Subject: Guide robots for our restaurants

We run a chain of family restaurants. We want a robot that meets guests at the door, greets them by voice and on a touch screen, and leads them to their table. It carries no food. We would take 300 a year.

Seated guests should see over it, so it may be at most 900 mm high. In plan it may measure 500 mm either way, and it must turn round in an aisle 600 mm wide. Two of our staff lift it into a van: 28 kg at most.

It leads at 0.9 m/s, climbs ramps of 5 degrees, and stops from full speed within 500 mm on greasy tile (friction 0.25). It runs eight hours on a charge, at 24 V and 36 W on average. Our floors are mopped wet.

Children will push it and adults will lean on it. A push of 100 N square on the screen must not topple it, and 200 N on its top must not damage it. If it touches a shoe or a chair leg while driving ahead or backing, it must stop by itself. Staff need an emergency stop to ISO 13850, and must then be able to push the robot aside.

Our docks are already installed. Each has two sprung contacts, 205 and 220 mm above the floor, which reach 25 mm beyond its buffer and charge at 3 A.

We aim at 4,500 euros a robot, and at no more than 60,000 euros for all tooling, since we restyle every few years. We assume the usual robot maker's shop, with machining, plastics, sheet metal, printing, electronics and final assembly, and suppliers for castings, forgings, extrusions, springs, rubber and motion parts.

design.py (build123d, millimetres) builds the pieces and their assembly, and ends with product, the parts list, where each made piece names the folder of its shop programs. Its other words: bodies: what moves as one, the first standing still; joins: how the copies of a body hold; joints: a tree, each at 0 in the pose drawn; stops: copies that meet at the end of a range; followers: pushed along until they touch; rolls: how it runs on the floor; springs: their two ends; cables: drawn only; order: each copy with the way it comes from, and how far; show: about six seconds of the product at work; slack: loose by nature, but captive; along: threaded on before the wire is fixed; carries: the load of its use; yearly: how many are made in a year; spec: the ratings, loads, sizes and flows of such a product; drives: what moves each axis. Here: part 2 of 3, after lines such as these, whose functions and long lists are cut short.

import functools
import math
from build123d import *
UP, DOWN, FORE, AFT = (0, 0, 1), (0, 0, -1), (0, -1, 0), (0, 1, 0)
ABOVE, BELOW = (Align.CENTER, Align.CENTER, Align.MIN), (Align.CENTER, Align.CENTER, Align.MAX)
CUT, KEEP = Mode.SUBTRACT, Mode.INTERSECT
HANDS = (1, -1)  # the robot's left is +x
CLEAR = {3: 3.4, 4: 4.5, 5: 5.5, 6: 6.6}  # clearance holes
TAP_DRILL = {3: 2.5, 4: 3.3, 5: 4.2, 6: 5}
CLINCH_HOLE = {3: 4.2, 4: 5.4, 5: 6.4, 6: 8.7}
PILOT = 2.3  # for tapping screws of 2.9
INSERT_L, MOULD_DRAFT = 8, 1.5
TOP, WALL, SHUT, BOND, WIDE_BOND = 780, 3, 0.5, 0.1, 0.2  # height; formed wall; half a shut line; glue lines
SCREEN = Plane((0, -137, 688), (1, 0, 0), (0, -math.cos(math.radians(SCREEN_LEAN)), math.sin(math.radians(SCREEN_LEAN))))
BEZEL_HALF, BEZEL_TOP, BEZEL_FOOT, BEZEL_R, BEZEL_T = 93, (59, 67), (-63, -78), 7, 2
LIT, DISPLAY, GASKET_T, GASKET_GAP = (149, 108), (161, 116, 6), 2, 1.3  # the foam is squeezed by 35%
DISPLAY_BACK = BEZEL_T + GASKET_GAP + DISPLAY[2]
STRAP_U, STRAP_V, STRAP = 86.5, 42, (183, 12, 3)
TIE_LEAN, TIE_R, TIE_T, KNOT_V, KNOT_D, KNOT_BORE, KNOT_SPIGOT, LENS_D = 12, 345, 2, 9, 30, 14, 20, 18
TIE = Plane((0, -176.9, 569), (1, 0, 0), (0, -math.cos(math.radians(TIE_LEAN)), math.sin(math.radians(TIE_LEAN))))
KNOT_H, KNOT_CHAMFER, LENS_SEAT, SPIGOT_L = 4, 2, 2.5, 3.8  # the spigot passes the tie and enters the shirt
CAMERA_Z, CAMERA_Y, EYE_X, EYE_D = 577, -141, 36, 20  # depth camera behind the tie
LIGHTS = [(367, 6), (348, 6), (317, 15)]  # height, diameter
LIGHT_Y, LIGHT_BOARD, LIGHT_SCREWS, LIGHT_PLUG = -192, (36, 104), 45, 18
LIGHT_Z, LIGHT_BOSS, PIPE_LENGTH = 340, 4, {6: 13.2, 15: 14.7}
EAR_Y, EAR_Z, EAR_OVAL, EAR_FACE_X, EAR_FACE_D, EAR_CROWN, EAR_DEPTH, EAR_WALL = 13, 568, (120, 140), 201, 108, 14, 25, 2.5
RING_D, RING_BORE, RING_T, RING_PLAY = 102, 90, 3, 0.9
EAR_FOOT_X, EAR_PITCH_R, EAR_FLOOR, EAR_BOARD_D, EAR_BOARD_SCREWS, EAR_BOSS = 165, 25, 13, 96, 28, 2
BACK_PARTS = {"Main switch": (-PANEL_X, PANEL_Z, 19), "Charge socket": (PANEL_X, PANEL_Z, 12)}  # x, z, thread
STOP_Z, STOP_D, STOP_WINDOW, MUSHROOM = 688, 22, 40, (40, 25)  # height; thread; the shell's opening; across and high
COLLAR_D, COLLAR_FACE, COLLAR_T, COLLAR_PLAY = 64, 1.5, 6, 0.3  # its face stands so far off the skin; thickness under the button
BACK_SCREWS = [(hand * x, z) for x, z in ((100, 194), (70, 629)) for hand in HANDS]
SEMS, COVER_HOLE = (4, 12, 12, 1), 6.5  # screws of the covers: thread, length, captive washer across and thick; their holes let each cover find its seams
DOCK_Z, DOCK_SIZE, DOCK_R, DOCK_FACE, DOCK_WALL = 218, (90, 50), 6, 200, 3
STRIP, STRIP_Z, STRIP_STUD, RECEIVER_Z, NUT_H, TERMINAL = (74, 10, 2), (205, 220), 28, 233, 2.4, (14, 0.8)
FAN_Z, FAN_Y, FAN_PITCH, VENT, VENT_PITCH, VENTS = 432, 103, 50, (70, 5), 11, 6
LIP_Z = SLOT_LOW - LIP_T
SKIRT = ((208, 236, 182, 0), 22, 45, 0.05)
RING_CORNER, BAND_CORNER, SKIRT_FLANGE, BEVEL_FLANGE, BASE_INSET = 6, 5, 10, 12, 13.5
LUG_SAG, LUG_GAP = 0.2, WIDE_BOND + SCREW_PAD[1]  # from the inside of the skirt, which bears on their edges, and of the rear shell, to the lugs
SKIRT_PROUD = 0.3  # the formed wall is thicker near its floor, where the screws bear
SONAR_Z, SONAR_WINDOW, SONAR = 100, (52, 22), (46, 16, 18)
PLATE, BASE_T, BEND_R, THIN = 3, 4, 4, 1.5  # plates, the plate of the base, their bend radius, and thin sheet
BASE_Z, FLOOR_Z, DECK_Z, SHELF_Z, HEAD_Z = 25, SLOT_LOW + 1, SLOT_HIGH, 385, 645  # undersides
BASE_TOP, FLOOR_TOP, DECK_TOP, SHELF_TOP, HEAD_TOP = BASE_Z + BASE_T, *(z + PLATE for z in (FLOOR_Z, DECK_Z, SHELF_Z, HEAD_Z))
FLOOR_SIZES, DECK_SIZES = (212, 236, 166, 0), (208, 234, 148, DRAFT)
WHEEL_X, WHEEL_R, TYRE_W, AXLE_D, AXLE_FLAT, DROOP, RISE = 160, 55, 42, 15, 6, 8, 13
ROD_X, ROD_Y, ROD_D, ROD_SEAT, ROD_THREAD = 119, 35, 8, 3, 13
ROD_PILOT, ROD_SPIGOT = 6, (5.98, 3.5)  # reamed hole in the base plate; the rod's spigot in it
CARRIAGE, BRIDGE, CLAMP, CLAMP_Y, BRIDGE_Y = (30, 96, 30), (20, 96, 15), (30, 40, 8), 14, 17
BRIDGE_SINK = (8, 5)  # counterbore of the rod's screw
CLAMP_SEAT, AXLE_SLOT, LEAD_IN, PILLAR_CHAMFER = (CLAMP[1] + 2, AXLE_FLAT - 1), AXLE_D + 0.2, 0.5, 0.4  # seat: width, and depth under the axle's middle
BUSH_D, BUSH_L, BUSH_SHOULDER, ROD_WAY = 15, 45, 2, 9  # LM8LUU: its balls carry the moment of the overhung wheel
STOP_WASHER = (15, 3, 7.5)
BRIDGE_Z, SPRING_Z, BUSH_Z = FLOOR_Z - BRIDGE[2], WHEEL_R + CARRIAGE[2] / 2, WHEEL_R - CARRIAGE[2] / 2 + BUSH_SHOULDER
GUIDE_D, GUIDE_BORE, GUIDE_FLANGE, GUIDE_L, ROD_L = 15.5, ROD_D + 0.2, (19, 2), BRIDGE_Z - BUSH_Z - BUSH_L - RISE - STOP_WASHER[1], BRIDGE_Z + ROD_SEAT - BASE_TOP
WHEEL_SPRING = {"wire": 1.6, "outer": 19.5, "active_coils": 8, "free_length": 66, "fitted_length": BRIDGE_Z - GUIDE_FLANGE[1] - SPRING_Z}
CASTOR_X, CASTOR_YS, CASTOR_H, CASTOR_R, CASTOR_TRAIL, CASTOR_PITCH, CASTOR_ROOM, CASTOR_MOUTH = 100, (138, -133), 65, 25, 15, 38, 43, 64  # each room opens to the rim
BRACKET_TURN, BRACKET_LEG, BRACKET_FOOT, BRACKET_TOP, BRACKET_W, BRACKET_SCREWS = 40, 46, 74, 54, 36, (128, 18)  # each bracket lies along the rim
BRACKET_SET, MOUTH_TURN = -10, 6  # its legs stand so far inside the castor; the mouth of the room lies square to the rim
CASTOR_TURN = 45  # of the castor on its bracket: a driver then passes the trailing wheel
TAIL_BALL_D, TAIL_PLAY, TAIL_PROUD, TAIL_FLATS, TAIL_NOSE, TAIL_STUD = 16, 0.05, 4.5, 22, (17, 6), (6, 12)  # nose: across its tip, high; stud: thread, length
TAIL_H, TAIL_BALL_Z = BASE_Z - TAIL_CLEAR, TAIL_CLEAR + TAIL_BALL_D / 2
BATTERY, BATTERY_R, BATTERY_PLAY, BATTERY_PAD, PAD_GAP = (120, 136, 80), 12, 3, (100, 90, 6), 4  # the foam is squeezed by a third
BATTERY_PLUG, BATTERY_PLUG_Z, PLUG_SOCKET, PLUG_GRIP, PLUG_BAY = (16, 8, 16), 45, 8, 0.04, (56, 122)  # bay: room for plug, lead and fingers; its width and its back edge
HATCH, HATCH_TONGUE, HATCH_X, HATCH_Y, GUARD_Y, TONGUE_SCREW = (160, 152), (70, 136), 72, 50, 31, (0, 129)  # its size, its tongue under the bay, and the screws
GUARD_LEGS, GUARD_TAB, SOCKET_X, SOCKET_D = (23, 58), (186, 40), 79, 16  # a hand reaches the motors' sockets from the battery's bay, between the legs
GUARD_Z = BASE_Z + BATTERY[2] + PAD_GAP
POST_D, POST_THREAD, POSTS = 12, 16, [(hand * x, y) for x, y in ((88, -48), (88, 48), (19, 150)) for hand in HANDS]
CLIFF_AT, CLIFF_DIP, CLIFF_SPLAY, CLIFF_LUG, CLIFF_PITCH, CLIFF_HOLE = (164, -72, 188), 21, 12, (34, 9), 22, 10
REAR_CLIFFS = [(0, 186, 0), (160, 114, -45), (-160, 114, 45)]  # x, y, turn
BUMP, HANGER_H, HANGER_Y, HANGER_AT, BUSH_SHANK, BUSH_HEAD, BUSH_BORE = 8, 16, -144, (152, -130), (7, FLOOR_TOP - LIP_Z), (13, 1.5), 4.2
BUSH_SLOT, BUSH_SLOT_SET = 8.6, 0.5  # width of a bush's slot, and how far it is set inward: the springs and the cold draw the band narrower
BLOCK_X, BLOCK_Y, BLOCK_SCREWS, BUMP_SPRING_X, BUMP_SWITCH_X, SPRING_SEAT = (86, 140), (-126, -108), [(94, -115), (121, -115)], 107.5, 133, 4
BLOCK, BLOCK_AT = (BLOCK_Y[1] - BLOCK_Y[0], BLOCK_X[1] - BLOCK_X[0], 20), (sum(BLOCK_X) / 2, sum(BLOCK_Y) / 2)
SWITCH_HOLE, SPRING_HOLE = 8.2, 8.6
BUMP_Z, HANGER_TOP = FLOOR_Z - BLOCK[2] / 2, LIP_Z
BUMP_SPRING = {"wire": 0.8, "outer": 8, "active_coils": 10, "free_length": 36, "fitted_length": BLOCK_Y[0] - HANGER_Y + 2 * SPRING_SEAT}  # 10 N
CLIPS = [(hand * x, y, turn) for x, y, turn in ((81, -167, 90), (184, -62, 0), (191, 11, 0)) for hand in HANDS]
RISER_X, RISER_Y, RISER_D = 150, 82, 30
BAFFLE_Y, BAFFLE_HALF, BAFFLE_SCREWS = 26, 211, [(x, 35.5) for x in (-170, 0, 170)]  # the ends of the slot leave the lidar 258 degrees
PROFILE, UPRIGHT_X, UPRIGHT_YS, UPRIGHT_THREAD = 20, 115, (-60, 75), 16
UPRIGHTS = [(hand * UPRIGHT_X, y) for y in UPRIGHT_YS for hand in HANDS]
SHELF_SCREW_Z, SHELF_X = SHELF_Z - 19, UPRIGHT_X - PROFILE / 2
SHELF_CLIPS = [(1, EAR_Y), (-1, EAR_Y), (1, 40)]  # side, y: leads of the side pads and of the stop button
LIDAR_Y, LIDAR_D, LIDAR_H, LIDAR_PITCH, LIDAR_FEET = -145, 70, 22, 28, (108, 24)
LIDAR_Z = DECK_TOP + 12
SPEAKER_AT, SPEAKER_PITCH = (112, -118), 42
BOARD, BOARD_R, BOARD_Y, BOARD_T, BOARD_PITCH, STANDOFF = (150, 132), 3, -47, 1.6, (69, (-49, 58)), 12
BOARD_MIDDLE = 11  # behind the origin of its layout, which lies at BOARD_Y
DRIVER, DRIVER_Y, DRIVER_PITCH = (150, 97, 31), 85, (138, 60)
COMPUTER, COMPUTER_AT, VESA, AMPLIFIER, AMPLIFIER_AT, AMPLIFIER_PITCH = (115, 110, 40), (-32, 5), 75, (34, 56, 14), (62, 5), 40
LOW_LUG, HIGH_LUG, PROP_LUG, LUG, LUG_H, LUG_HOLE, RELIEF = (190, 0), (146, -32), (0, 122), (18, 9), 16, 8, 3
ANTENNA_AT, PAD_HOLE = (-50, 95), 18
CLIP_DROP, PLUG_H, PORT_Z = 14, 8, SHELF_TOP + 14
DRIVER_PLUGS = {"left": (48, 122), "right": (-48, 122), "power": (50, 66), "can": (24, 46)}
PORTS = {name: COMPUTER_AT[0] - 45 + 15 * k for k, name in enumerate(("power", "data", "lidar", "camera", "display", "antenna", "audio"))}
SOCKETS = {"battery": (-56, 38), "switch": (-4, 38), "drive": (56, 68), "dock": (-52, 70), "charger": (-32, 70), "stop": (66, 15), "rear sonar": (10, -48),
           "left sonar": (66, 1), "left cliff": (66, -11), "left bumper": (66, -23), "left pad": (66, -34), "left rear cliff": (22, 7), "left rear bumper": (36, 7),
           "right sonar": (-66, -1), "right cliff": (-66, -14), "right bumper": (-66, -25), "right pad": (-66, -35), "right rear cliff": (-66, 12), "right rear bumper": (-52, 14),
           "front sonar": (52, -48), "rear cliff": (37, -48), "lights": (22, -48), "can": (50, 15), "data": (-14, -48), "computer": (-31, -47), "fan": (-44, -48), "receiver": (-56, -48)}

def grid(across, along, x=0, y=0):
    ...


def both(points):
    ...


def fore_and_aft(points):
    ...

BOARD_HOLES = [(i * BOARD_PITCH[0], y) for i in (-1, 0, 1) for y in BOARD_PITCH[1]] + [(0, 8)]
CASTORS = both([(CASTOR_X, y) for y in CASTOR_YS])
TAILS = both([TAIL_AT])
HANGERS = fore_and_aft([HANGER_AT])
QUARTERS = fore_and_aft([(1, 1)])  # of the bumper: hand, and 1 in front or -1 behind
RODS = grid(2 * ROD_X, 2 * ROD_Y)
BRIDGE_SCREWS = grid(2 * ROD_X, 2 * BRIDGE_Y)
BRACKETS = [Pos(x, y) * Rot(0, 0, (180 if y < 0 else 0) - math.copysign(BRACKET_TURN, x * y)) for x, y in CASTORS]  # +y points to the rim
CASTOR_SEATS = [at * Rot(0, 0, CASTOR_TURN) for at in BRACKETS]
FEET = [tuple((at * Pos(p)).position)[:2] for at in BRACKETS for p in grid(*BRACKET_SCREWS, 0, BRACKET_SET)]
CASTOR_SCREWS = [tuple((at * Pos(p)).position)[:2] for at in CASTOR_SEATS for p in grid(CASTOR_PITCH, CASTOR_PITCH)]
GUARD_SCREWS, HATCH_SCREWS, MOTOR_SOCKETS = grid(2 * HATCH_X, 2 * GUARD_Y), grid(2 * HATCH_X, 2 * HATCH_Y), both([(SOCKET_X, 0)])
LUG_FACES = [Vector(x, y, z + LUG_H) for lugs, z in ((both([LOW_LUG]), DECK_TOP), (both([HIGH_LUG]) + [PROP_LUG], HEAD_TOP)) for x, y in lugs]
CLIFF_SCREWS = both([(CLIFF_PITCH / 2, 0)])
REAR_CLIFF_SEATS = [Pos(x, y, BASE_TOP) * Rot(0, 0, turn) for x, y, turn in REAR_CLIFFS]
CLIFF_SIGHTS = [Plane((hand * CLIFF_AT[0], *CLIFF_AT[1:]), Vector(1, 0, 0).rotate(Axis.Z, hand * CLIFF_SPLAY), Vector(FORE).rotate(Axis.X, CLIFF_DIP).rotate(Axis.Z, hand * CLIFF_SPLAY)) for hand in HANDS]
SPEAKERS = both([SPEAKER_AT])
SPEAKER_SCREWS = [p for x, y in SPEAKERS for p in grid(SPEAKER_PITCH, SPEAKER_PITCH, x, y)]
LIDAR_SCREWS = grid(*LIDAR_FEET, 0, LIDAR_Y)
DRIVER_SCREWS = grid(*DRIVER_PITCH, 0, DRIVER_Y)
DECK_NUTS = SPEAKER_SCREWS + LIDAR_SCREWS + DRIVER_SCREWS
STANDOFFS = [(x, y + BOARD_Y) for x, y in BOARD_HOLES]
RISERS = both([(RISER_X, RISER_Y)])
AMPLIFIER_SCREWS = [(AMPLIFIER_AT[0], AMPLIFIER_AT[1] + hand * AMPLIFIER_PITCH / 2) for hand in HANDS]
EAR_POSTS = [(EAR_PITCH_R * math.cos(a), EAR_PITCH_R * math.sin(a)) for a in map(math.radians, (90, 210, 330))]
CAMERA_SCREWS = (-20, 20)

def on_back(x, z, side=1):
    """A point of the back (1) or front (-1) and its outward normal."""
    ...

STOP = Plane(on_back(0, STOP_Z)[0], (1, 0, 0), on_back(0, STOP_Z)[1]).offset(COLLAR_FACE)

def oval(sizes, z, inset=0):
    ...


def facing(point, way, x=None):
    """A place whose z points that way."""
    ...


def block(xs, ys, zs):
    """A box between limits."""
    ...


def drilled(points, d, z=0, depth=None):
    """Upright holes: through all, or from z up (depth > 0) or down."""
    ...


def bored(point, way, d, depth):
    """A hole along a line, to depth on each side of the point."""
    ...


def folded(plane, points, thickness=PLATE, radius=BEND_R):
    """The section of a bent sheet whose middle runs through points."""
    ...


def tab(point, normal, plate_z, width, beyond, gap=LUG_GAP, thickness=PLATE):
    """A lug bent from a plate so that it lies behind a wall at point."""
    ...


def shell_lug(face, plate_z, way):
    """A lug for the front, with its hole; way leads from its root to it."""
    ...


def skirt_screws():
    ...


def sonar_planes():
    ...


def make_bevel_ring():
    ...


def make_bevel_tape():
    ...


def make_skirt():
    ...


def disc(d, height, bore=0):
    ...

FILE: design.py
@functools.cache
def make_bumper_block():
    """Carries a spring and a switch on its +x face; turned over, it serves the other corners."""
    face = lambda x: (BLOCK[0] / 2, x - BLOCK_AT[0], 0)
    with BuildPart() as part:
        Box(*BLOCK)
        add(drilled([(BLOCK_AT[1] - y, x - BLOCK_AT[0]) for x, y in BLOCK_SCREWS], 3), mode=CUT)  # tapped
        add([bored(face(BUMP_SPRING_X), (1, 0, 0), SPRING_HOLE, SPRING_SEAT), bored(face(BUMP_SWITCH_X), (1, 0, 0), SWITCH_HOLE, 30)], mode=CUT)
    return part.part


@functools.cache
def make_bumper_bush():
    with BuildPart() as bush:
        Cylinder(BUSH_SHANK[0] / 2, BUSH_SHANK[1], align=BELOW)
        Cylinder(BUSH_HEAD[0] / 2, BUSH_HEAD[1], align=ABOVE)
        Hole(BUSH_BORE / 2)
    return bush.part


# ---------------------------------------------------------------- chassis, all
def make_base_plate():
    """Wheels, castors and battery go in and out through it, from below."""
    rear_cliff = [tuple((seat * Pos(p)).position)[:2] for seat in REAR_CLIFF_SEATS for p in CLIFF_SCREWS]
    with BuildPart() as plate:
        extrude(Face(oval(SKIRT[0], BASE_Z, BASE_INSET)), BASE_T, dir=UP)
        add([tab(p, n, BASE_Z, 16, 7, LUG_SAG, BASE_T) for p, n in skirt_screws()])
        with BuildSketch(Plane.XY.offset(BASE_Z)):
            with Locations(both([(WHEEL_X - TYRE_W / 2 - 5 + 50, 0)])):
                RectangleRounded(100, 2 * WHEEL_R + 6, 6)
            with Locations(both([(ROD_X + 7, 0)])):
                RectangleRounded(2 * CARRIAGE[0], CLAMP[1] + 4, 4)
            with Locations([at * Rot(0, 0, math.copysign(MOUTH_TURN, x * y)) for at, (x, y) in zip(BRACKETS, CASTORS)]):
                Circle(CASTOR_ROOM)
                Rectangle(CASTOR_MOUTH, CASTOR_ROOM + 2, align=(Align.CENTER, Align.MIN))
            RectangleRounded(BATTERY[0] + BATTERY_PLAY, BATTERY[1] + BATTERY_PLAY, BATTERY_R + BATTERY_PLAY / 2)
            RectangleRounded(*PLUG_BAY, 8, align=(Align.CENTER, Align.MIN))
        extrude(amount=BASE_T, mode=CUT)
        add(drilled(POSTS, CLEAR[6]) + drilled(FEET, CLEAR[5]) + drilled(GUARD_SCREWS + HATCH_SCREWS, CLEAR[4]) + drilled([at[:2] for at in REAR_CLIFFS], CLIFF_HOLE), mode=CUT)
        add(drilled(TAILS, CLINCH_HOLE[6]), mode=CUT)
        add(drilled(RODS, ROD_PILOT), mode=CUT)  # reamed
        add(drilled(rear_cliff, 3) + drilled([TONGUE_SCREW], 4) + [bored(p, n, 4, 9) for p, n in skirt_screws()], mode=CUT)  # tapped
    return plate.part


@functools.cache
def make_castor_bracket():
    """Bridges the room of one castor."""
    low, high = BASE_TOP + BASE_T / 2, CASTOR_H + BASE_T / 2
    half = [(BRACKET_LEG, high), (BRACKET_LEG, low), (BRACKET_FOOT, low)]
    with BuildPart() as bracket:
        extrude(folded(Plane.XZ, [(-x, z) for x, z in half[::-1]] + half, BASE_T), BRACKET_TOP, both=True)
        with BuildSketch():
            with Locations((0, BRACKET_SET)):
                RectangleRounded(2 * BRACKET_FOOT, BRACKET_W, 6)
            RectangleRounded(BRACKET_TOP, BRACKET_TOP, 8, rotation=CASTOR_TURN)
        extrude(amount=100, dir=UP, mode=KEEP)
        add(drilled(grid(*BRACKET_SCREWS, 0, BRACKET_SET), CLINCH_HOLE[5]) + [hole.rotate(Axis.Z, CASTOR_TURN) for hole in drilled(grid(CASTOR_PITCH, CASTOR_PITCH), CLINCH_HOLE[5])], mode=CUT)
    return bracket.part


def make_battery_guard():
    """Stands on four legs; its two tabs carry the sockets of the motors."""
    side, end, top = (BATTERY[0] + 1 + THIN) / 2, (BATTERY[1] + 1 + THIN) / 2, GUARD_Z - BASE_TOP + THIN / 2
    half, (near, far) = [(side, top), (side, THIN / 2), (HATCH[0] / 2, THIN / 2)], GUARD_LEGS
    with BuildPart() as guard:
        for y in (-near, far):
            extrude(folded(Plane.XZ.offset(-y), [(-x, z) for x, z in half[::-1]] + half, THIN, THIN), far - near)
        extrude(folded(Plane.YZ, [(-end, top - 20), (-end, top), (end, top), (end, top - 20)], THIN, THIN), 25, both=True)
        with BuildSketch(Plane.XY.offset(top - THIN / 2)):
            Rectangle(2 * (side - THIN - RELIEF), 2 * near)
            RectangleRounded(*GUARD_TAB, 5)
        extrude(amount=THIN)
        add(drilled(GUARD_SCREWS + HATCH_SCREWS, CLINCH_HOLE[4]) + drilled(MOTOR_SOCKETS, SOCKET_D + 0.3), mode=CUT)
    return guard.part


def make_battery_hatch():
    """The battery stands on it; its tongue shuts the bay of the plug."""
    with BuildPart() as hatch:
        with BuildSketch() as outline:
            Rectangle(*HATCH)
            Rectangle(*HATCH_TONGUE, align=(Align.CENTER, Align.MIN))
            fillet(outline.vertices(), 4)
        extrude(amount=THIN)
        add(drilled(HATCH_SCREWS + [TONGUE_SCREW], CLEAR[4]) + drilled(GUARD_SCREWS, 9), mode=CUT)
    return hatch.part


@functools.cache
def make_carriage():
    """The axle runs along x through z = 0, in a saddle that is open below; the clamp plate bears on its flat."""
    with BuildPart() as carriage:
        Box(*CARRIAGE)
        add(drilled([(0, ROD_Y), (0, -ROD_Y)], BUSH_D, BUSH_Z - WHEEL_R, BUSH_L) + drilled([(0, ROD_Y), (0, -ROD_Y)], ROD_WAY), mode=CUT)
        chamfer(carriage.edges().filter_by(GeomType.CIRCLE).group_by(Axis.Z)[-1], LEAD_IN)
        add(bored((0, 0, 0), (1, 0, 0), AXLE_D, 20), mode=CUT)
        Box(CARRIAGE[0], AXLE_SLOT, CARRIAGE[2], align=BELOW, mode=CUT)
        with Locations((0, 0, -CLAMP_SEAT[1])):
            Box(CARRIAGE[0], CLAMP_SEAT[0], CARRIAGE[2], align=BELOW, mode=CUT)
        add(drilled([(0, CLAMP_Y), (0, -CLAMP_Y)], 5), mode=CUT)  # tapped
    return carriage.part


@functools.cache
def make_axle_clamp():
    with BuildPart() as clamp:
        Box(*CLAMP, align=ABOVE)
        add(drilled([(0, CLAMP_Y), (0, -CLAMP_Y)], CLEAR[5]), mode=CUT)
    return clamp.part


@functools.cache
def make_bridge():
    rods = [(0, ROD_Y), (0, -ROD_Y)]
    with BuildPart() as bridge:
        Box(*BRIDGE, align=ABOVE)
        add(drilled(rods, CLEAR[4]) + drilled(rods, ROD_D + 0.1, 0, ROD_SEAT) + drilled(rods, BRIDGE_SINK[0], BRIDGE[2], -BRIDGE_SINK[1]), mode=CUT)
        add(drilled([(0, BRIDGE_Y), (0, -BRIDGE_Y)], 5), mode=CUT)  # tapped
    return bridge.part


@functools.cache
def pillar(d, length, thread, depth, spigot=(0, 0)):
    """A round bar with a tapped hole in each end; a spigot (diameter, length) stands under z = 0."""
    with BuildPart() as bar:
        Cylinder(d / 2, length, align=ABOVE)
        if spigot[0]:
            Cylinder(spigot[0] / 2, spigot[1], align=BELOW)
        ends = bar.edges().filter_by(GeomType.CIRCLE).group_by(Axis.Z)
        chamfer(ends[0] + ends[-1], PILLAR_CHAMFER)
        for z, way in ((-spigot[1], 1), (length, -1)):
            add(drilled([(0, 0)], thread, z, way * depth) + drilled([(0, 0)], TAP_DRILL[thread], z, way * (depth + 3)), mode=CUT)
    return bar.part


def make_guide_rod():
    return pillar(ROD_D, ROD_L, 4, ROD_THREAD, ROD_SPIGOT)


def make_base_post():
    return pillar(POST_D, FLOOR_Z - BASE_TOP, 6, POST_THREAD)


def make_deck_spacer():
    return disc(POST_D, DECK_Z - FLOOR_TOP, CLEAR[6])


@functools.cache
def make_spring_guide():
    """Seats the spring under the bridge; the rubber washer on its lower end stops the carriage."""
    with BuildPart() as guide:
        Cylinder(GUIDE_D / 2, GUIDE_L, align=BELOW)
        Cylinder(GUIDE_FLANGE[0] / 2, GUIDE_FLANGE[1], align=BELOW)
        Hole(GUIDE_BORE / 2)
    return guide.part


def make_wheel_spring():
    return disc(WHEEL_SPRING["outer"], WHEEL_SPRING["fitted_length"], WHEEL_SPRING["outer"] - 2 * WHEEL_SPRING["wire"])


def make_bumper_spring():
    return disc(BUMP_SPRING["outer"], BUMP_SPRING["fitted_length"], BUMP_SPRING["outer"] - 2 * BUMP_SPRING["wire"])


def make_slot_floor():
    """Of steel, like the base plate: the heavy plates lie under the centre of mass."""
    with BuildPart() as floor:
        extrude(Face(oval(FLOOR_SIZES, FLOOR_Z)), PLATE, dir=UP)
        with BuildSketch(Plane.XY.offset(FLOOR_Z)), Locations(fore_and_aft([(HANGER_AT[0] - BUSH_SLOT_SET, HANGER_AT[1])])):
            RectangleRounded(BUSH_SLOT, BUSH_SHANK[0] + 2 * BUMP, BUSH_SHANK[0] / 2)
        extrude(amount=PLATE, mode=CUT)
        add(drilled(POSTS, CLEAR[6]) + drilled(BRIDGE_SCREWS, CLEAR[5]) + drilled(RISERS, RISER_D) + drilled(BAFFLE_SCREWS, CLINCH_HOLE[3]), mode=CUT)
        add(drilled(fore_and_aft(BLOCK_SCREWS) + [clip[:2] for clip in CLIPS], CLEAR[3]), mode=CUT)
    return floor.part


def make_slot_baffle():
    """The back wall of the slot; its pale ends show."""
    with BuildPart() as baffle:
        extrude(folded(Plane.YZ, [(BAFFLE_Y, DECK_Z - 2), (BAFFLE_Y, FLOOR_TOP + THIN / 2), (BAFFLE_Y + 15, FLOOR_TOP + THIN / 2)], THIN, THIN), BAFFLE_HALF, both=True)
        add(drilled(BAFFLE_SCREWS, CLEAR[3]), mode=CUT)
    return baffle.part


# ---------------------------------------------------------------- frame, all
def make_deck():
    lugs, (wide, beyond) = [on_back(x, z) for x, z in BACK_SCREWS[:2]], CLIFF_LUG
    with BuildPart() as deck:
        extrude(Face(oval(DECK_SIZES, DECK_Z)), PLATE, dir=UP)
        with BuildSketch(Plane.XY.offset(DECK_Z)):
            with Locations(SPEAKERS):  # the voice leaves through the slot
                Circle(5)
                with PolarLocations(14, 6):
                    Circle(5)
            for hand in HANDS:  # the lugs of the front and of the cliff sensors rise out of these notches
                with Locations((hand * (LOW_LUG[0] - LUG[0] / 2 - RELIEF + 25), LOW_LUG[1] + 11)):
                    RectangleRounded(50, 36, 1.5)
                with Locations(Pos(hand * CLIFF_AT[0], CLIFF_AT[1]) * Rot(0, 0, hand * CLIFF_SPLAY) * Pos(hand * (50 - wide / 2 - RELIEF), -34)):
                    RectangleRounded(100, 100, 1.5)
        extrude(amount=PLATE, mode=CUT)
        add([tab(p, n, DECK_Z, 18, 9) for p, n in lugs] + [shell_lug(face, DECK_Z, AFT) for face in LUG_FACES[:2]])
        add([tab(sight.origin, sight.z_dir, DECK_Z, wide, beyond, -WALL) for sight in CLIFF_SIGHTS])
        for sight in CLIFF_SIGHTS:
            add([bored(sight.origin, sight.z_dir, CLIFF_HOLE, 4)] + [bored(sight.from_local_coords(p), sight.z_dir, CLINCH_HOLE[3], 4) for p in CLIFF_SCREWS], mode=CUT)
        add(drilled(POSTS, CLEAR[6]) + drilled(UPRIGHTS, CLEAR[5]) + drilled(RISERS, RISER_D) + drilled([(0, LIDAR_Y)], LIDAR_D + 4), mode=CUT)
        add(drilled(DECK_NUTS + STANDOFFS, CLINCH_HOLE[3]) + [bored(p, n, CLINCH_HOLE[4], 9) for p, n in lugs], mode=CUT)
    return deck.part


def make_lidar_bracket():
    low, high = THIN / 2, LIDAR_Z - DECK_TOP + THIN / 2
    half = [(LIDAR_D / 2 + 7, high), (LIDAR_D / 2 + 7, low), (LIDAR_FEET[0] / 2 + 7, low)]
    with BuildPart() as bracket:
        extrude(folded(Plane.XZ, [(-x, z) for x, z in half[::-1]] + half, THIN, THIN), 21, both=True)
        add(drilled(grid(*LIDAR_FEET) + grid(LIDAR_PITCH, LIDAR_PITCH), CLEAR[3]), mode=CUT)
    return bracket.part


def profile_outline():
    """Slotted profile 20 x 20, slot 6."""
    side = [(3.1, 10), (3.1, 8.2), (5.5, 8.2), (5.5, 6.8), (2.6, 3.9)]
    quarter = [(10, 9.2), (9.2, 10)] + side + [(-x, y) for x, y in side[::-1]]
    return [((x, y), (-y, x), (-x, -y), (y, -x))[k] for k in range(4) for x, y in quarter]


@functools.cache
def make_upright():
    length = HEAD_Z - DECK_TOP
    with BuildPart() as upright:
        with BuildSketch():
            Polygon(profile_outline(), align=None)
            Circle(TAP_DRILL[5] / 2, mode=CUT)
        extrude(amount=length)
        add(drilled([(0, 0)], 5, 0, UPRIGHT_THREAD) + drilled([(0, 0)], 5, length, -UPRIGHT_THREAD), mode=CUT)  # tapped
    return upright.part


def make_shelf():
    side, middle = SHELF_X - PLATE / 2, SHELF_Z + PLATE / 2
    front, back = UPRIGHT_YS[0] - 12, UPRIGHT_YS[1] + 12
    with BuildPart() as shelf:
        extrude(folded(Plane.XZ.offset(-back), [(-side, SHELF_SCREW_Z - 10), (-side, middle), (side, middle), (side, SHELF_SCREW_Z - 10)]), back - front)
        extrude(folded(Plane.YZ, [(0, middle), (FAN_Y - PLATE / 2, middle), (FAN_Y - PLATE / 2, FAN_Z + 34)]), 36, both=True)
        add([bored((0, y, SHELF_SCREW_Z), (1, 0, 0), CLEAR[5], 150) for y in UPRIGHT_YS], mode=CUT)
        add([bored((hand * side, y, SHELF_SCREW_Z), (1, 0, 0), CLEAR[3], PLATE) for hand, y in SHELF_CLIPS], mode=CUT)
        add([bored((0, FAN_Y, FAN_Z), AFT, 56, 4)] + [bored((x, FAN_Y, z), AFT, CLEAR[5], 4) for x, z in grid(FAN_PITCH, FAN_PITCH, 0, FAN_Z)], mode=CUT)
        add(drilled(grid(VESA, VESA, *COMPUTER_AT), CLEAR[4]) + drilled(AMPLIFIER_SCREWS, CLEAR[3]), mode=CUT)  # VESA 75
    return shelf.part


def make_head_bracket():
    side, middle, low = EAR_FOOT_X - PLATE / 2, HEAD_Z + PLATE / 2, EAR_Z - 24
    lugs = [on_back(x, z) for x, z in BACK_SCREWS[2:]]
    with BuildPart() as bracket:
        with BuildSketch(Plane.XY.offset(HEAD_Z)) as top:
            edge = [(130, -73), (130, 88), (76, 152)]
            Polygon(edge + [(-x, y) for x, y in edge[::-1]], align=None)
            with Locations((0, -20)):
                RectangleRounded(150, 56, 12, mode=CUT)
            with Locations((0, PROP_LUG[1] - BEND_R - RELIEF)):  # the prop's lug rises out of it, and the stop button's lead passes
                RectangleRounded(50, 50, 1.5, align=(Align.CENTER, Align.MIN), mode=CUT)
        extrude(amount=PLATE)
        extrude(folded(Plane.XZ.offset(-EAR_Y), [(-side, low), (-side, middle), (-130, middle)]), 35, both=True)
        extrude(folded(Plane.XZ.offset(-EAR_Y), [(130, middle), (side, middle), (side, low)]), 35, both=True)
        extrude(folded(Plane.YZ, [(CAMERA_Y + PLATE / 2, CAMERA_Z - 10), (CAMERA_Y + PLATE / 2, middle), (-60, middle)]), 30, both=True)
        add([tab(p, n, HEAD_Z, 16, 9) for p, n in lugs] + [shell_lug(face, HEAD_Z, way) for face, way in zip(LUG_FACES[2:], (FORE, FORE, AFT))])
        add([bored((0, EAR_Y + u, EAR_Z + v), (1, 0, 0), COVER_HOLE, 200) for u, v in EAR_POSTS] + [bored((0, EAR_Y, EAR_Z), (1, 0, 0), PAD_HOLE, 200)], mode=CUT)
        add([bored((x, CAMERA_Y, CAMERA_Z), AFT, CLEAR[3], 5) for x in CAMERA_SCREWS] + [bored(p, n, CLINCH_HOLE[4], 9) for p, n in lugs], mode=CUT)
        add(drilled(UPRIGHTS, CLEAR[5]) + drilled([ANTENNA_AT], CLEAR[6]), mode=CUT)
    return bracket.part


def bare_board(size, holes, middle=0, pegs=()):
    with BuildPart() as board:
        with BuildSketch(), Locations((0, middle)):
            RectangleRounded(*size, BOARD_R)
        extrude(amount=BOARD_T)
        add(drilled(holes, 3.2) + drilled(pegs, 1.8), mode=CUT)
    return board.part


def make_base_board():
    x, y = SOCKETS["switch"]
    return bare_board(BOARD, BOARD_HOLES, BOARD_MIDDLE, [(x + 5.6, y + 3.5)])  # the peg of a Mega-Fit socket


def make_light_board():
    return bare_board(LIGHT_BOARD, [(0, LIGHT_SCREWS), (0, -LIGHT_SCREWS)])


@functools.cache
def make_ring_board():
    with BuildPart() as board:
        Cylinder(EAR_BOARD_D / 2, BOARD_T, align=ABOVE)
        add(drilled(both([(EAR_BOARD_SCREWS, 0)]), 3.2), mode=CUT)
    return board.part


# ---------------------------------------------------------------- bought parts
def turned(*steps):
    """A round part from steps (diameter, from z, to z), bored by those whose diameter is negative."""
    with BuildPart() as part:
        for d, low, high in steps:
            add(drilled([(0, 0)], abs(d), low, high - low), mode=Mode.ADD if d > 0 else CUT)
    return part.part


HEADS = {"ISO4762": {3: (5.5, 3), 4: (7, 4), 5: (8.5, 5), 6: (10, 6)}, "ISO7380": {3: (5.7, 1.65), 4: (7.6, 2.2), 5: (9.5, 2.75), 6: (10.5, 3.3)},
         "TAPPING": {2.9: (5.5, 2.4), 4.8: (9.1, 4)}}
KEYS = {"ISO4762": {3: 2.5, 4: 3, 5: 4, 6: 5}, "ISO7380": {3: 2, 4: 2.5, 5: 3, 6: 4}}


@functools.cache
def screw(name):
    kind, size = name.split()
    d, length = map(float, size.strip("M").split("x"))
    across, high = HEADS[kind][d]
    with BuildPart() as part:
        with BuildSketch(Plane.XZ):
            crown = [(across / 2, 0.9 * high), (0.45 * across, high)] if kind == "ISO4762" else [(across / 2, 0.15 * high), (0.45 * across, 0.45 * high), (0.35 * across, 0.78 * high), (0.27 * across, high)]
            Polygon([(0, -length), (0.38 * d, -length), (d / 2, 0.12 * d - length), (d / 2, 0), (across / 2, 0), *crown, (0, high)], align=None)
        revolve(axis=Axis.Z)
        with BuildSketch(Plane.XY.offset(high)):
            if kind in KEYS:
                RegularPolygon(KEYS[kind][d] / 2, 6, major_radius=False)
            else:
                Rectangle(0.45 * across, 0.12 * across)
                Rectangle(0.12 * across, 0.45 * across)
        extrude(amount=-0.55 * high, mode=CUT)
    return part.part


@functools.cache
def sems():
    """A button head screw with its captive washer, which stands on z = 0."""
    d, length, across, thick = SEMS
    with BuildPart() as part:
        add([Pos(0, 0, thick) * screw(f"ISO7380 M{d}x{length}"), disc(across, thick)])
    return part.part


@functools.cache
def nut(d, flats, high):
    with BuildPart() as part:
        with BuildSketch():
            RegularPolygon(flats / 2, 6, major_radius=False)
            Circle(d / 2, mode=CUT)
        extrude(amount=high)
    return part.part

@functools.cache
def clinch_nut(d):
    across, high = {3: (6.3, 1.5), 4: (7.9, 2), 5: (8.7, 2), 6: (11, 4)}[d]
    return turned((across, 0, high), (CLINCH_HOLE[d], -0.9, 0), (-d, -1, high + 1))


@functools.cache
def grommet(d):
    return turned((d + 1.6, -1.5, 0), (d, 0, PLATE), (d + 6, PLATE, PLATE + 2), (5 - d, -2, PLATE + 2))


def make_slide_bush():
    with BuildPart() as bush:
        Cylinder(BUSH_D / 2 - 0.015, BUSH_L, align=ABOVE)
        chamfer(bush.edges().filter_by(GeomType.CIRCLE), 0.6)
        Hole(ROD_D / 2 + 0.02)
    return bush.part


def keyed(d, low, high):
    """The barrel of a round plug, with its key."""
    with BuildPart() as barrel:
        add([turned((d, low, high)), block((-1, 1), (0, d / 2 + 0.8), (low, high))])
    return barrel.part


def make_motor_socket():
    """Its flange lies under z = 0."""
    with BuildPart() as socket:
        add(turned((20, -2, 0), (SOCKET_D, 0, 14)))
        add(keyed(11, -2, PLUG_SOCKET - 2), mode=CUT)
    return socket.part


def make_motor_plug():
    """Angled: the lead leaves toward -y."""
    with BuildPart() as plug:
        add([keyed(11 + PLUG_GRIP, -2, PLUG_SOCKET - 2), turned((15, -20, -2)), bored((0, -8, -13), AFT, 10, 8)])
    return plug.part


def battery_key(grip=0):
    """The nose of an XT60 plug, under z = 0: two of its corners are cut off."""
    wide, high, _ = BATTERY_PLUG
    with BuildPart() as nose:
        with BuildSketch() as outline:
            Rectangle(wide - 2 + grip, high - 2 + grip)
            chamfer(outline.vertices().group_by(Axis.X)[0], 2)
        extrude(amount=-PLUG_SOCKET)
    return nose.part


def make_battery_plug():
    with BuildPart() as plug:
        add([battery_key(PLUG_GRIP), case(BATTERY_PLUG, 1)])
    return plug.part


def make_battery():
    with BuildPart() as battery:
        add(case(BATTERY, BATTERY_R))
        add(facing((0, BATTERY[1] / 2, BATTERY_PLUG_Z - BASE_Z), AFT, (1, 0, 0)) * battery_key(), mode=CUT)
    return battery.part


@functools.cache
def make_hub_axle():
    """Hub motor: z points outward from the middle of the tyre, y up. The lead leaves through the axle."""
    inner = ROD_X - WHEEL_X - CARRIAGE[0] / 2
    with BuildPart() as axle:
        add(turned((AXLE_D - 0.02, inner - 2, 17), (18, inner + CARRIAGE[0], -21.5), (-7, inner - 2, -12)))
        add(block((-10, 10), (-10, -AXLE_FLAT), (inner - 2, inner + CARRIAGE[0])), mode=CUT)
    return axle.part


@functools.cache
def make_hub_stator():
    with BuildPart() as stator:
        with BuildSketch():
            Circle(38)
            with PolarLocations(32, 18):
                Rectangle(14, 2, mode=CUT)
            Circle(AXLE_D / 2 - 0.01, mode=CUT)
        extrude(amount=9, both=True)
    return stator.part


@functools.cache
def make_hub_rotor():
    """The drum with its ring of magnets."""
    return turned((92, -18, 21), (-83, -18, 17), (84, -9, 9), (-77, -10, 10), (34, 10, 17), (-28, 10, 17), (-20, 16, 19))


@functools.cache
def make_hub_cover():
    return turned((92, -21, -18), (34, -18, -12), (-28, -19, -12), (-AXLE_D - 0.2, -21, -18))


@functools.cache
def make_tyre():
    with BuildPart() as tyre:
        Cylinder(WHEEL_R, TYRE_W)
        fillet(tyre.edges().filter_by(GeomType.CIRCLE), 6)
        Hole(46)
    return tyre.part


@functools.cache
def make_castor_plate():
    with BuildPart() as plate:
        with BuildSketch(Plane.XY.offset(CASTOR_H)):
            RectangleRounded(CASTOR_PITCH + 12, CASTOR_PITCH + 12, 5)
        extrude(amount=-2)
        add(turned((32, CASTOR_H - 5, CASTOR_H - 2), (10, CASTOR_H - 12, CASTOR_H - 2), (16, CASTOR_H - 13, CASTOR_H - 11.1)))  # race and king pin
        add(drilled(grid(CASTOR_PITCH, CASTOR_PITCH), CLEAR[5]), mode=CUT)
    return plate.part


@functools.cache
def make_castor_fork():
    with BuildPart() as fork:
        with BuildSketch(Plane.YZ):
            Polygon((-10, CASTOR_H - 8), (CASTOR_TRAIL - 7, CASTOR_R - 6), (CASTOR_TRAIL + 7, CASTOR_R - 6), (CASTOR_TRAIL + 7, CASTOR_R + 6), (10, CASTOR_H - 8), align=None)
        extrude(amount=12.3, both=True)
        add(block((-10.3, 10.3), (-40, 40), (0, CASTOR_H)), mode=CUT)
        add([bored((0, CASTOR_TRAIL, CASTOR_R), (1, 0, 0), 6, 12.8), turned((32, CASTOR_H - 11, CASTOR_H - 5.05), (-10.1, 0, CASTOR_H))])
    return fork.part


@functools.cache
def make_castor_wheel():
    with BuildPart() as wheel:
        Cylinder(CASTOR_R, 20)
        fillet(wheel.edges().filter_by(GeomType.CIRCLE), 4)
        Hole(3.04)
    return wheel.part


@functools.cache
def make_tail_castor():
    """The housing of a ball castor. Its shoulder bears on the base plate at z = 0; a socket turns it by its hexagon."""
    (tip, nose), (d, length) = TAIL_NOSE, TAIL_STUD
    hexagon = TAIL_H - TAIL_PROUD - nose
    with BuildPart() as housing:
        with BuildSketch():
            RegularPolygon(TAIL_FLATS / 2, 6, major_radius=False)
        extrude(amount=-hexagon)
        with Locations((0, 0, -hexagon)):
            Cone(tip / 2, TAIL_FLATS / 2 - LEAD_IN, nose, align=BELOW)
        Cylinder(d / 2, length, align=ABOVE)
        chamfer(housing.edges().sort_by(Axis.Z)[-1], LEAD_IN)
        with Locations((0, 0, TAIL_BALL_Z - BASE_Z)):
            Sphere(TAIL_BALL_D / 2 + TAIL_PLAY, mode=CUT)
    return housing.part


@functools.cache
def make_tail_ball():
    with BuildPart() as ball:
        Sphere(TAIL_BALL_D / 2)
    return ball.part


def case(size, corner=3, holes=(), d=3, depth=8):
    """A boxed unit standing on z = 0, with tapped holes in its floor."""
    with BuildPart() as part:
        with BuildSketch():
            RectangleRounded(*size[:2], corner)
        extrude(amount=size[2])
        if holes:
            add(drilled(holes, d, 0, depth), mode=CUT)
    return part.part


@functools.cache
def flanged(size, flange, holes, hole=CLEAR[3]):
    """A boxed unit (size) on a flange (length, width, thickness) with screw holes."""
    with BuildPart() as part:
        add([case(size, 2), case(flange, 2)])
        add(drilled(holes, hole), mode=CUT)
    return part.part


def make_driver():
    with BuildPart() as driver:
        add(flanged((DRIVER[0] - 24, *DRIVER[1:]), (*DRIVER[:2], 3), tuple(grid(*DRIVER_PITCH))))
        with Locations((0, -8, DRIVER[2])), GridLocations(8, 0, 9, 1):  # cooling fins
            Box(4, 44, 6, align=BELOW, mode=CUT)
        with Locations([(x, y - DRIVER_Y, DRIVER[2]) for x, y in DRIVER_PLUGS.values()]):
            Box(18, 10, PLUG_H, align=ABOVE)
    return driver.part


def make_computer():
    with BuildPart() as computer:
        add(case(COMPUTER, 8, grid(VESA, VESA), 4))
        with Locations((0, 0, COMPUTER[2])), GridLocations(8, 0, 12, 1):
            Box(4, COMPUTER[1] - 16, 8, align=BELOW, mode=CUT)
        with Locations([(x - COMPUTER_AT[0], -COMPUTER[1] / 2, PORT_Z - SHELF_TOP) for x in PORTS.values()]):
            Box(10, 2 * PLUG_H, 7)
    return computer.part


def make_lidar_base():
    with BuildPart() as base:
        add(turned((LIDAR_D, 0, LIDAR_H), (10, LIDAR_H, LIDAR_H + 10), (14, LIDAR_H + 10, LIDAR_H + 12)))
        add(drilled(grid(LIDAR_PITCH, LIDAR_PITCH), 3, 0, 7), mode=CUT)
    return base.part


def make_lidar_head():
    with BuildPart() as head:
        add(turned((LIDAR_D - 4, LIDAR_H + 0.2, LIDAR_H + 21), (-10.06, 0, LIDAR_H + 10), (-14.4, LIDAR_H + 9.9, LIDAR_H + 12.4)))
        fillet(head.faces().sort_by(Axis.Z)[-1].edges(), 3)
        add([bored((x, LIDAR_D / 2, LIDAR_H + 10), AFT, 10, 9) for x in (-9, 9)], mode=CUT)  # sender and receiver
    return head.part


@functools.cache
def make_speaker():
    with BuildPart() as speaker:
        add(case((52, 52, 2), 5))
        Cone(23, 15, 14, align=ABOVE)
        Cylinder(16, 24, align=ABOVE)
        Cone(21, 6, 9, align=ABOVE, mode=CUT)
        add(drilled(grid(SPEAKER_PITCH, SPEAKER_PITCH), CLEAR[3]), mode=CUT)
    return speaker.part


def make_fan():
    with BuildPart() as fan:
        add(case((60, 60, 25), 4))
        add(drilled([(0, 0)], 57) + drilled(grid(FAN_PITCH, FAN_PITCH), 3.8), mode=CUT)
        with Locations((0, 0, 13)):
            Cylinder(12, 22)
            with PolarLocations(19, 7):
                Box(16, 18, 1.2, rotation=(40, 0, 0))
        with Locations((0, 0, 23.5)), PolarLocations(20, 4, 45):
            Box(20, 3, 3)
    return fan.part


def make_camera():
    with BuildPart() as camera:
        add(case((2 * EYE_X + 20, 22, 22), 4, [(x, 0) for x in CAMERA_SCREWS], 3, 7))
        add(drilled([(x, 0) for x in (-EYE_X, 0, EYE_X)], 11, 22, 2))
    return camera.part


@functools.cache
def make_sonar():
    with BuildPart() as sonar:
        with BuildSketch():
            SlotOverall(*SONAR[:2])
        extrude(amount=-SONAR[2])
    return sonar.part


@functools.cache
def make_cable_clip():
    with BuildPart() as clip:
        add(block((-6, 6), (-4, 4), (-CLIP_DROP - 6, 0)))
        add([bored((0, 0, -CLIP_DROP), AFT, 8, 5)] + drilled([(0, 0)], PILOT, 0, -8), mode=CUT)
    return clip.part


def make_slot_nut():
    with BuildPart() as part:
        add([block((-5, 5), (-2.9, 2.9), (-1.8, -0.4)), block((-5, 5), (-5, 5), (-3.1, -1.8)), block((-5, 5), (-3.2, 3.2), (-5.2, -3.1))])
        add(drilled([(0, 0)], 5), mode=CUT)
    return part.part


def make_stop_button():
    with BuildPart() as button:
        add(turned((STOP_D, -36, 0), (29, 0, 6), (18, 6, 12), (MUSHROOM[0], 12, MUSHROOM[1])))
        fillet(button.faces().sort_by(Axis.Z)[-1].edges(), 7)
    return button.part


@functools.cache
def make_ring_terminal():
    """Its barrel points along x."""
    length, thick = TERMINAL
    with BuildPart() as terminal:
        Cylinder(3, thick, align=ABOVE)
        add([block((0, length - 2), (-1.5, 1.5), (0, thick)), bored((length - 4, 0, 2.1), (1, 0, 0), 4, 4)])
        Hole(1.6)
    return terminal.part


def make_display_frame():
    with BuildPart() as frame:
        Box(*DISPLAY, align=BELOW)
        Box(100, 60, DISPLAY[2] + 12, align=BELOW)
        Box(LIT[0] + 4.4, LIT[1] + 4.4, 1, align=BELOW, mode=CUT)
    return frame.part


def frame_of(outer, inner, height):
    with BuildPart() as part:
        Box(*outer, height, align=ABOVE)
        Box(*inner, height, align=ABOVE, mode=CUT)
    return part.part


# ---------------------------------------------------------------- where each copy stands
def upright_at(points, z, way=UP):
    return [facing((x, y, z), way, (1, 0, 0)) for x, y in points]


WHEELS = [facing((hand * WHEEL_X, 0, WHEEL_R), (hand, 0, 0), (0, hand, 0)) for hand in HANDS]
EARS = [facing((hand * EAR_FACE_X, EAR_Y, EAR_Z), (hand, 0, 0), (0, hand, 0)) for hand in HANDS]
SWITCHES = [facing((hand * BUMP_SWITCH_X, end * BLOCK_Y[0], BUMP_Z), (0, -end, 0), (1, 0, 0)) for hand, end in QUARTERS]
MODULES, FLIP, HOME = both([(ROD_X, 0)]), Rot(180, 0, 0), [Location()]
LIDAR = facing((0, LIDAR_Y, LIDAR_Z), DOWN, (1, 0, 0))
LIGHT_BOARD_AT = facing((0, LIGHT_Y + LIGHT_BOSS + BOARD_T, LIGHT_Z), FORE, (1, 0, 0))
ON_BACK = {name: facing(*on_back(x, z)) for name, (x, z, _) in BACK_PARTS.items()}
STUDS, STUD_Y = [(hand * STRIP_STUD, z) for z in STRIP_Z for hand in HANDS], DOCK_FACE - DOCK_WALL
CLIFF_SEATS = [sight.location * Pos(0, 0, -PLATE) * FLIP for sight in CLIFF_SIGHTS] + REAR_CLIFF_SEATS
CLIP_SEATS = [facing((hand * SHELF_X, y, SHELF_SCREW_Z), (-hand, 0, 0), AFT) for hand, y in SHELF_CLIPS]
AT = {
    "Guide rod": upright_at(RODS, BASE_TOP),
    "Rod foot screw": upright_at(RODS, BASE_Z, DOWN),
    "Stop washer": upright_at(RODS, BASE_TOP) + upright_at(RODS, BRIDGE_Z - GUIDE_L, DOWN),
    "Carriage": [facing((x, y, WHEEL_R), UP, (x, 0, 0)) for x, y in MODULES],
    "Slide bush": upright_at(RODS, BUSH_Z),
    "Hub axle": WHEELS, "Hub stator": WHEELS, "Hub rotor": WHEELS, "Hub cover": WHEELS, "Tyre": WHEELS,
    "Hub bearing": [wheel * Pos(0, 0, z + 0.05) for wheel in WHEELS for z in (-19, 10)],
    "Axle clamp": upright_at(MODULES, WHEEL_R - AXLE_FLAT, DOWN),
    "Clamp screw": upright_at(grid(2 * ROD_X, 2 * CLAMP_Y), WHEEL_R - AXLE_FLAT - CLAMP[2], DOWN),
    "Wheel spring": upright_at(RODS, SPRING_Z),
    "Spring guide": upright_at(RODS, BRIDGE_Z),
    "Bridge": upright_at(MODULES, BRIDGE_Z),
    "Rod head screw": upright_at(RODS, FLOOR_Z - BRIDGE_SINK[1]),
    "Castor bracket": BRACKETS,
    "Castor plate": CASTOR_SEATS, "Castor fork": upright_at(CASTORS, 0),
    "Castor wheel": [facing((x, y + CASTOR_TRAIL, CASTOR_R), (1, 0, 0)) for x, y in CASTORS],
    "Castor screw": upright_at(CASTOR_SCREWS, CASTOR_H - 2, DOWN),
    "Castor nut": upright_at(CASTOR_SCREWS, CASTOR_H + BASE_T) + upright_at(FEET, BASE_TOP + BASE_T),
    "Bracket screw": upright_at(FEET, BASE_Z, DOWN),
    "Tail nut": upright_at(TAILS, BASE_TOP), "Tail castor": upright_at(TAILS, BASE_Z), "Tail ball": upright_at(TAILS, TAIL_BALL_Z),
    "Cliff sensor": CLIFF_SEATS,
    "Cliff screw": [seat * Pos(x, y, 2) for seat in CLIFF_SEATS for x, y in CLIFF_SCREWS],
    "Cliff nut": [sight.location * Pos(p) for sight in CLIFF_SIGHTS for p in CLIFF_SCREWS],
    "Battery": [Pos(0, 0, BASE_Z)], "Battery guard": [Pos(0, 0, BASE_TOP)], "Battery hatch": [Pos(0, 0, BASE_Z - THIN)],
    "Battery plug": [facing((0, BATTERY[1] / 2, BATTERY_PLUG_Z), AFT, (1, 0, 0))],
    "Battery pad": [Pos(0, 0, GUARD_Z) * FLIP],
    "Motor socket": upright_at(MOTOR_SOCKETS, GUARD_Z), "Motor plug": upright_at(MOTOR_SOCKETS, GUARD_Z),
    "Motor socket nut": upright_at(MOTOR_SOCKETS, GUARD_Z + THIN),
    "Guard nut": upright_at(GUARD_SCREWS + HATCH_SCREWS, BASE_TOP + THIN),
    "Guard screw": upright_at(GUARD_SCREWS, BASE_Z, DOWN),
    "Hatch screw": upright_at(HATCH_SCREWS + [TONGUE_SCREW], BASE_Z - THIN, DOWN),
    "Base post": upright_at(POSTS, BASE_TOP),
    "Post screw": upright_at(POSTS, BASE_Z, DOWN),
    "Skirt screw": [facing(p + n * SKIRT_PROUD, n) for p, n in skirt_screws()],
    "Sonar sleeve": [plane.location for plane in sonar_planes()],
    "Sonar": [plane.location * Pos(0, 0, -1) for plane in sonar_planes()],
    "Band lip": [Pos(0, 0, LIP_Z)],
    "Hanger insert": upright_at(HANGERS, HANGER_TOP),
    "Bumper bush": upright_at(HANGERS, FLOOR_TOP),
    "Hanger screw": upright_at(HANGERS, FLOOR_TOP + BUSH_HEAD[1]),
    "Bumper spring": [facing((hand * BUMP_SPRING_X, end * (HANGER_Y - SPRING_SEAT), BUMP_Z), (0, end, 0)) for hand, end in QUARTERS],
    "Bumper block": [facing((hand * BLOCK_AT[0], end * BLOCK_AT[1], BUMP_Z), (0, 0, hand * end), (0, -end, 0)) for hand, end in QUARTERS],
    "Bumper switch": SWITCHES, "Switch plunger": SWITCHES,
    "Bumper switch nut": [at * Pos(0, 0, BLOCK_Y[0] - BLOCK_Y[1]) * FLIP for at in SWITCHES],
    "Block screw": upright_at(fore_and_aft(BLOCK_SCREWS), FLOOR_TOP),
    "Cable clip": [Pos(x, y, FLOOR_Z) * Rot(0, 0, turn) for x, y, turn in CLIPS] + CLIP_SEATS,
    "Clip screw": upright_at([clip[:2] for clip in CLIPS], FLOOR_TOP) + [seat * Pos(0, 0, PLATE) for seat in CLIP_SEATS],
    "Baffle nut": upright_at(BAFFLE_SCREWS, FLOOR_Z, DOWN),
    "Baffle screw": upright_at(BAFFLE_SCREWS, FLOOR_TOP + THIN),
    "Grommet": upright_at(RISERS, FLOOR_Z) + upright_at(RISERS, DECK_Z),
    "Bridge screw": upright_at(BRIDGE_SCREWS, FLOOR_TOP),
    "Deck spacer": upright_at(POSTS, FLOOR_TOP),
    "Deck bolt": upright_at(POSTS, DECK_TOP),
    "Deck nut": upright_at(DECK_NUTS, DECK_Z, DOWN),
    "Deck screw": upright_at(SPEAKER_SCREWS, DECK_TOP + 2) + upright_at(DRIVER_SCREWS, DECK_TOP + 3),
    "Standoff": upright_at(STANDOFFS, DECK_Z),
    "Base board": upright_at([(0, BOARD_Y)], DECK_Z + STANDOFF),
    "Board screw": upright_at(STANDOFFS, DECK_Z + STANDOFF + BOARD_T),
    "Motor driver": upright_at([(0, DRIVER_Y)], DECK_TOP),
    "Loudspeaker": upright_at(SPEAKERS, DECK_TOP),
    "Lidar bracket": upright_at([(0, LIDAR_Y)], DECK_TOP),
    "Lidar base": [LIDAR], "Lidar head": [LIDAR],
    "Lidar screw": upright_at(grid(LIDAR_PITCH, LIDAR_PITCH, 0, LIDAR_Y), LIDAR_Z + THIN) + upright_at(LIDAR_SCREWS, DECK_TOP + THIN),
    "Upright": upright_at(UPRIGHTS, DECK_TOP),
    "Upright screw": upright_at(UPRIGHTS, DECK_Z, DOWN) + upright_at(UPRIGHTS, HEAD_TOP),
    "Slot nut": [facing((x - math.copysign(PROFILE / 2, x), y, SHELF_SCREW_Z), (-x, 0, 0), UP) for x, y in UPRIGHTS],
    "Shelf screw": [facing((x - math.copysign(PROFILE / 2 + PLATE, x), y, SHELF_SCREW_Z), (-x, 0, 0)) for x, y in UPRIGHTS],
    "Computer": upright_at([COMPUTER_AT], SHELF_TOP),
    "Computer screw": upright_at(grid(VESA, VESA, *COMPUTER_AT), SHELF_Z, DOWN),
    "Amplifier": upright_at([AMPLIFIER_AT], SHELF_TOP),
    "Amplifier screw": upright_at(AMPLIFIER_SCREWS, SHELF_Z, DOWN),
    "Fan": [facing((0, FAN_Y, FAN_Z), AFT, (1, 0, 0))],
    "Fan screw": [facing((x, FAN_Y - PLATE, z), FORE) for x, z in grid(FAN_PITCH, FAN_PITCH, 0, FAN_Z)],
    "Depth camera": [facing((0, CAMERA_Y, CAMERA_Z), FORE, (1, 0, 0))],
    "Camera screw": [facing((x, CAMERA_Y + PLATE, CAMERA_Z), AFT) for x in CAMERA_SCREWS],
    "Antenna": upright_at([ANTENNA_AT], HEAD_TOP),
    "Antenna nut": upright_at([ANTENNA_AT], HEAD_Z, DOWN),
    "Shell insert": [facing(face, AFT) for face in LUG_FACES],
    "Front shell screw": [facing(face + Vector(0, PLATE), AFT) for face in LUG_FACES],
    "Screw pad": [facing(*on_back(x, z)) * Pos(0, 0, -WALL - LUG_GAP) for x, z in BACK_SCREWS],
    "Lug nut": [facing(*on_back(x, z)) * Pos(0, 0, -WALL - LUG_GAP - PLATE) * FLIP for x, z in BACK_SCREWS],
    "Rear shell screw": [facing(*on_back(x, z)) for x, z in BACK_SCREWS],
    "Screen pod": [SCREEN.location],
    "Bezel": [SCREEN.offset(-BEZEL_T).location],
    "Display gasket": [SCREEN.offset(-BEZEL_T - GASKET_T).location],
    "Display frame": [SCREEN.offset(-BEZEL_T - GASKET_GAP).location],
    "Display glass": [SCREEN.offset(-BEZEL_T - GASKET_GAP - 1).location],
    "Display strap": [SCREEN.location * Pos(0, hand * STRAP_V, -DISPLAY_BACK) * FLIP for hand in HANDS],
    "Strap screw": [SCREEN.location * Pos(u, v, -DISPLAY_BACK - STRAP[2]) * FLIP for u, v in grid(2 * STRAP_U, 2 * STRAP_V)],
    "Bow tie": [TIE.location],
    "Knot": [TIE.location * Pos(0, KNOT_V, TIE_T)],
    "Lens": [TIE.location * Pos(0, KNOT_V, TIE_T + KNOT_H - LENS_SEAT)],
    "Light pipe": [facing((0, LIGHT_Y, z), FORE) for z, _ in LIGHTS[:2]],
    "Large light pipe": [facing((0, LIGHT_Y, LIGHTS[2][0]), FORE)],
    "Light board": [LIGHT_BOARD_AT],
    "Light board screw": [LIGHT_BOARD_AT * Pos(0, hand * LIGHT_SCREWS) * FLIP for hand in HANDS],
    "Side pad": EARS,
    "Pad insert": [ear * Pos(u, v, EAR_FOOT_X - EAR_FACE_X) * FLIP for ear in EARS for u, v in EAR_POSTS],
    "Pad screw": [ear * Pos(u, v, EAR_FOOT_X - PLATE - EAR_FACE_X) * FLIP for ear in EARS for u, v in EAR_POSTS],
    "Ring board": [ear * Pos(0, 0, -EAR_FLOOR) for ear in EARS],
    "Ring board screw": [ear * Pos(hand * EAR_BOARD_SCREWS, 0, -EAR_FLOOR - EAR_WALL - EAR_BOSS) * FLIP for ear in EARS for hand in HANDS],
    "Light ring": [ear * Pos(0, 0, -RING_T) for ear in EARS], "Pad cap": [ear * Pos(0, 0, -RING_T) for ear in EARS],
    "Pad grommet": [ear * Pos(0, 0, EAR_FOOT_X - PLATE - EAR_FACE_X) for ear in EARS],
    "Stop button": [STOP.location], "Stop button nut": [STOP.offset(-COLLAR_T).location * FLIP],
    "Main switch": [ON_BACK["Main switch"] * Pos(0, 0, 0.05)],
    "Charge socket": [ON_BACK["Charge socket"] * Pos(0, 0, 0.02)],
    **{name + " nut": [ON_BACK[name] * Pos(0, 0, -WALL - sag) * FLIP] for name, sag in (("Main switch", 0.2), ("Charge socket", 0.1))},
    "Charge strip": [facing((0, DOCK_FACE, z), AFT, (1, 0, 0)) for z in STRIP_Z],
    "Strip stud": [facing((x, DOCK_FACE + STRIP[2], z), FORE) for x, z in STUDS],
    "Strip nut": [facing((x, STUD_Y, z), FORE) for x, z in STUDS] + [facing((-STRIP_STUD, STUD_Y - NUT_H - TERMINAL[1], z), FORE) for z in STRIP_Z],
    "Ring terminal": [facing((-STRIP_STUD, STUD_Y - NUT_H, z), FORE, (1, 0, 0)) for z in STRIP_Z],
    "Dock receiver": [facing((0, DOCK_FACE, RECEIVER_Z), AFT)],
}
# The screws of the running gear, the hatch, the bumper and the covers carry a locking patch, which their names leave out
# The screws of the covers clamp plastic or pull on its inserts: they are driven to 0.4 Nm over the running torque of their patch.
SCREWS = {
    "Rod head screw": "ISO4762 M4x16", "Clamp screw": "ISO4762 M5x20", "Castor screw": "ISO7380 M5x8", "Bracket screw": "ISO7380 M5x10",
    "Cliff screw": "ISO7380 M3x8", "Guard screw": "ISO7380 M4x8", "Hatch screw": "ISO7380 M4x10", "Post screw": "ISO7380 M6x16", "Skirt screw": "ISO7380 M4x8", "Hanger screw": "ISO7380 M4x16",
    "Block screw": "ISO7380 M3x10", "Clip screw": "TAPPING 2.9x9.5", "Baffle screw": "ISO7380 M3x6", "Bridge screw": "ISO7380 M5x12", "Deck bolt": "ISO4762 M6x50",
    "Deck screw": "ISO7380 M3x8", "Board screw": "ISO7380 M3x6", "Lidar screw": "ISO7380 M3x6", "Upright screw": "ISO7380 M5x16", "Shelf screw": "ISO7380 M5x8",
    "Computer screw": "ISO7380 M4x10", "Amplifier screw": "ISO7380 M3x8", "Fan screw": "TAPPING 4.8x13", "Camera screw": "ISO7380 M3x8",
    "Strap screw": "TAPPING 2.9x9.5", "Light board screw": "TAPPING 2.9x9.5", "Ring board screw": "TAPPING 2.9x13"}
SEMS_SCREWS = ("Rod foot screw", "Front shell screw", "Rear shell screw", "Pad screw")
PANEL_NUTS = {"Stop button nut": (STOP_D, 1, 27, 4), "Motor socket nut": (SOCKET_D, 1, 20, 4), "Main switch nut": (19, 1, 22, 3), "Charge socket nut": (12, 1, 15, 3), "Bumper switch nut": (8, 0.75, 10, 3), "Antenna nut": (6, 0.75, 8, 2)}  # thread, pitch, flats, height


def panel_nut(name):
    d, _, flats, high = PANEL_NUTS[name]
    return nut(d, flats, high)


def placed(name, shape=None):
    return [at * (screw(SCREWS[name]) if shape is None else shape) for at in AT[name]]


if __name__ == "__main__":
    insert = turned((5, -INSERT_L, 0), (-4, -INSERT_L, 0))
    assembly = Compound(children=[
        Location() * make_base_plate(),  # Base plate-1
        *placed("Guide rod", make_guide_rod()),  # Guide rod
        *placed("Rod foot screw", sems()),  # Rod foot screw
        *placed("Stop washer", disc(*STOP_WASHER)),  # Stop washer
        *placed("Carriage", make_carriage()),  # Carriage
        *placed("Slide bush", make_slide_bush()),  # Slide bush
        *placed("Hub axle", make_hub_axle()),  # Hub axle
        *placed("Hub stator", make_hub_stator()),  # Hub stator
        *placed("Hub bearing", disc(27.94, 6.9, AXLE_D - 0.02)),  # Hub bearing
        *placed("Hub rotor", make_hub_rotor()),  # Hub rotor
        *placed("Hub cover", make_hub_cover()),  # Hub cover
        *placed("Tyre", make_tyre()),  # Tyre
        *placed("Axle clamp", make_axle_clamp()),  # Axle clamp
        *placed("Clamp screw"),  # Clamp screw
        *placed("Wheel spring", make_wheel_spring()),  # Wheel spring
        *placed("Spring guide", make_spring_guide()),  # Spring guide
        *placed("Bridge", make_bridge()),  # Bridge
        *placed("Rod head screw"),  # Rod head screw
        *placed("Castor bracket", make_castor_bracket()),  # Castor bracket
        *placed("Castor plate", make_castor_plate()),  # Castor plate
        *placed("Castor fork", make_castor_fork()),  # Castor fork
        *placed("Castor wheel", make_castor_wheel()),  # Castor wheel
        *placed("Castor screw"),  # Castor screw
        *placed("Castor nut", clinch_nut(5)),  # Castor nut
        *placed("Bracket screw"),  # Bracket screw
        *placed("Tail nut", clinch_nut(6)),  # Tail nut
        *placed("Tail castor", make_tail_castor()),  # Tail castor
        *placed("Tail ball", make_tail_ball()),  # Tail ball
        *placed("Cliff sensor", flanged((14, 12, 12), (CLIFF_PITCH + 8, 12, 2), tuple(CLIFF_SCREWS))),  # Cliff sensor
        *placed("Cliff screw"),  # Cliff screw
        *placed("Cliff nut", clinch_nut(3)),  # Cliff nut
        *placed("Battery", make_battery()),  # Battery
        *placed("Battery plug", make_battery_plug()),  # Battery plug
        *placed("Battery pad", case(BATTERY_PAD)),  # Battery pad
        *placed("Battery guard", make_battery_guard()),  # Battery guard
        *placed("Guard nut", clinch_nut(4)),  # Guard nut
        *placed("Guard screw"),  # Guard screw
        *placed("Motor socket", make_motor_socket()),  # Motor socket
        *placed("Motor socket nut", panel_nut("Motor socket nut")),  # Motor socket nut
        *placed("Motor plug", make_motor_plug()),  # Motor plug
        *placed("Battery hatch", make_battery_hatch()),  # Battery hatch
        *placed("Hatch screw"),  # Hatch screw
        *placed("Base post", make_base_post()),  # Base post
        *placed("Post screw"),  # Post screw
        Location() * make_skirt(),  # Skirt-1
        *placed("Skirt screw"),  # Skirt screw
        Location() * make_bevel_ring(),  # Bevel ring-1
        Location() * make_bevel_tape(),  # Bevel tape-1
        Location() * make_slot_floor(),  # Slot floor-1
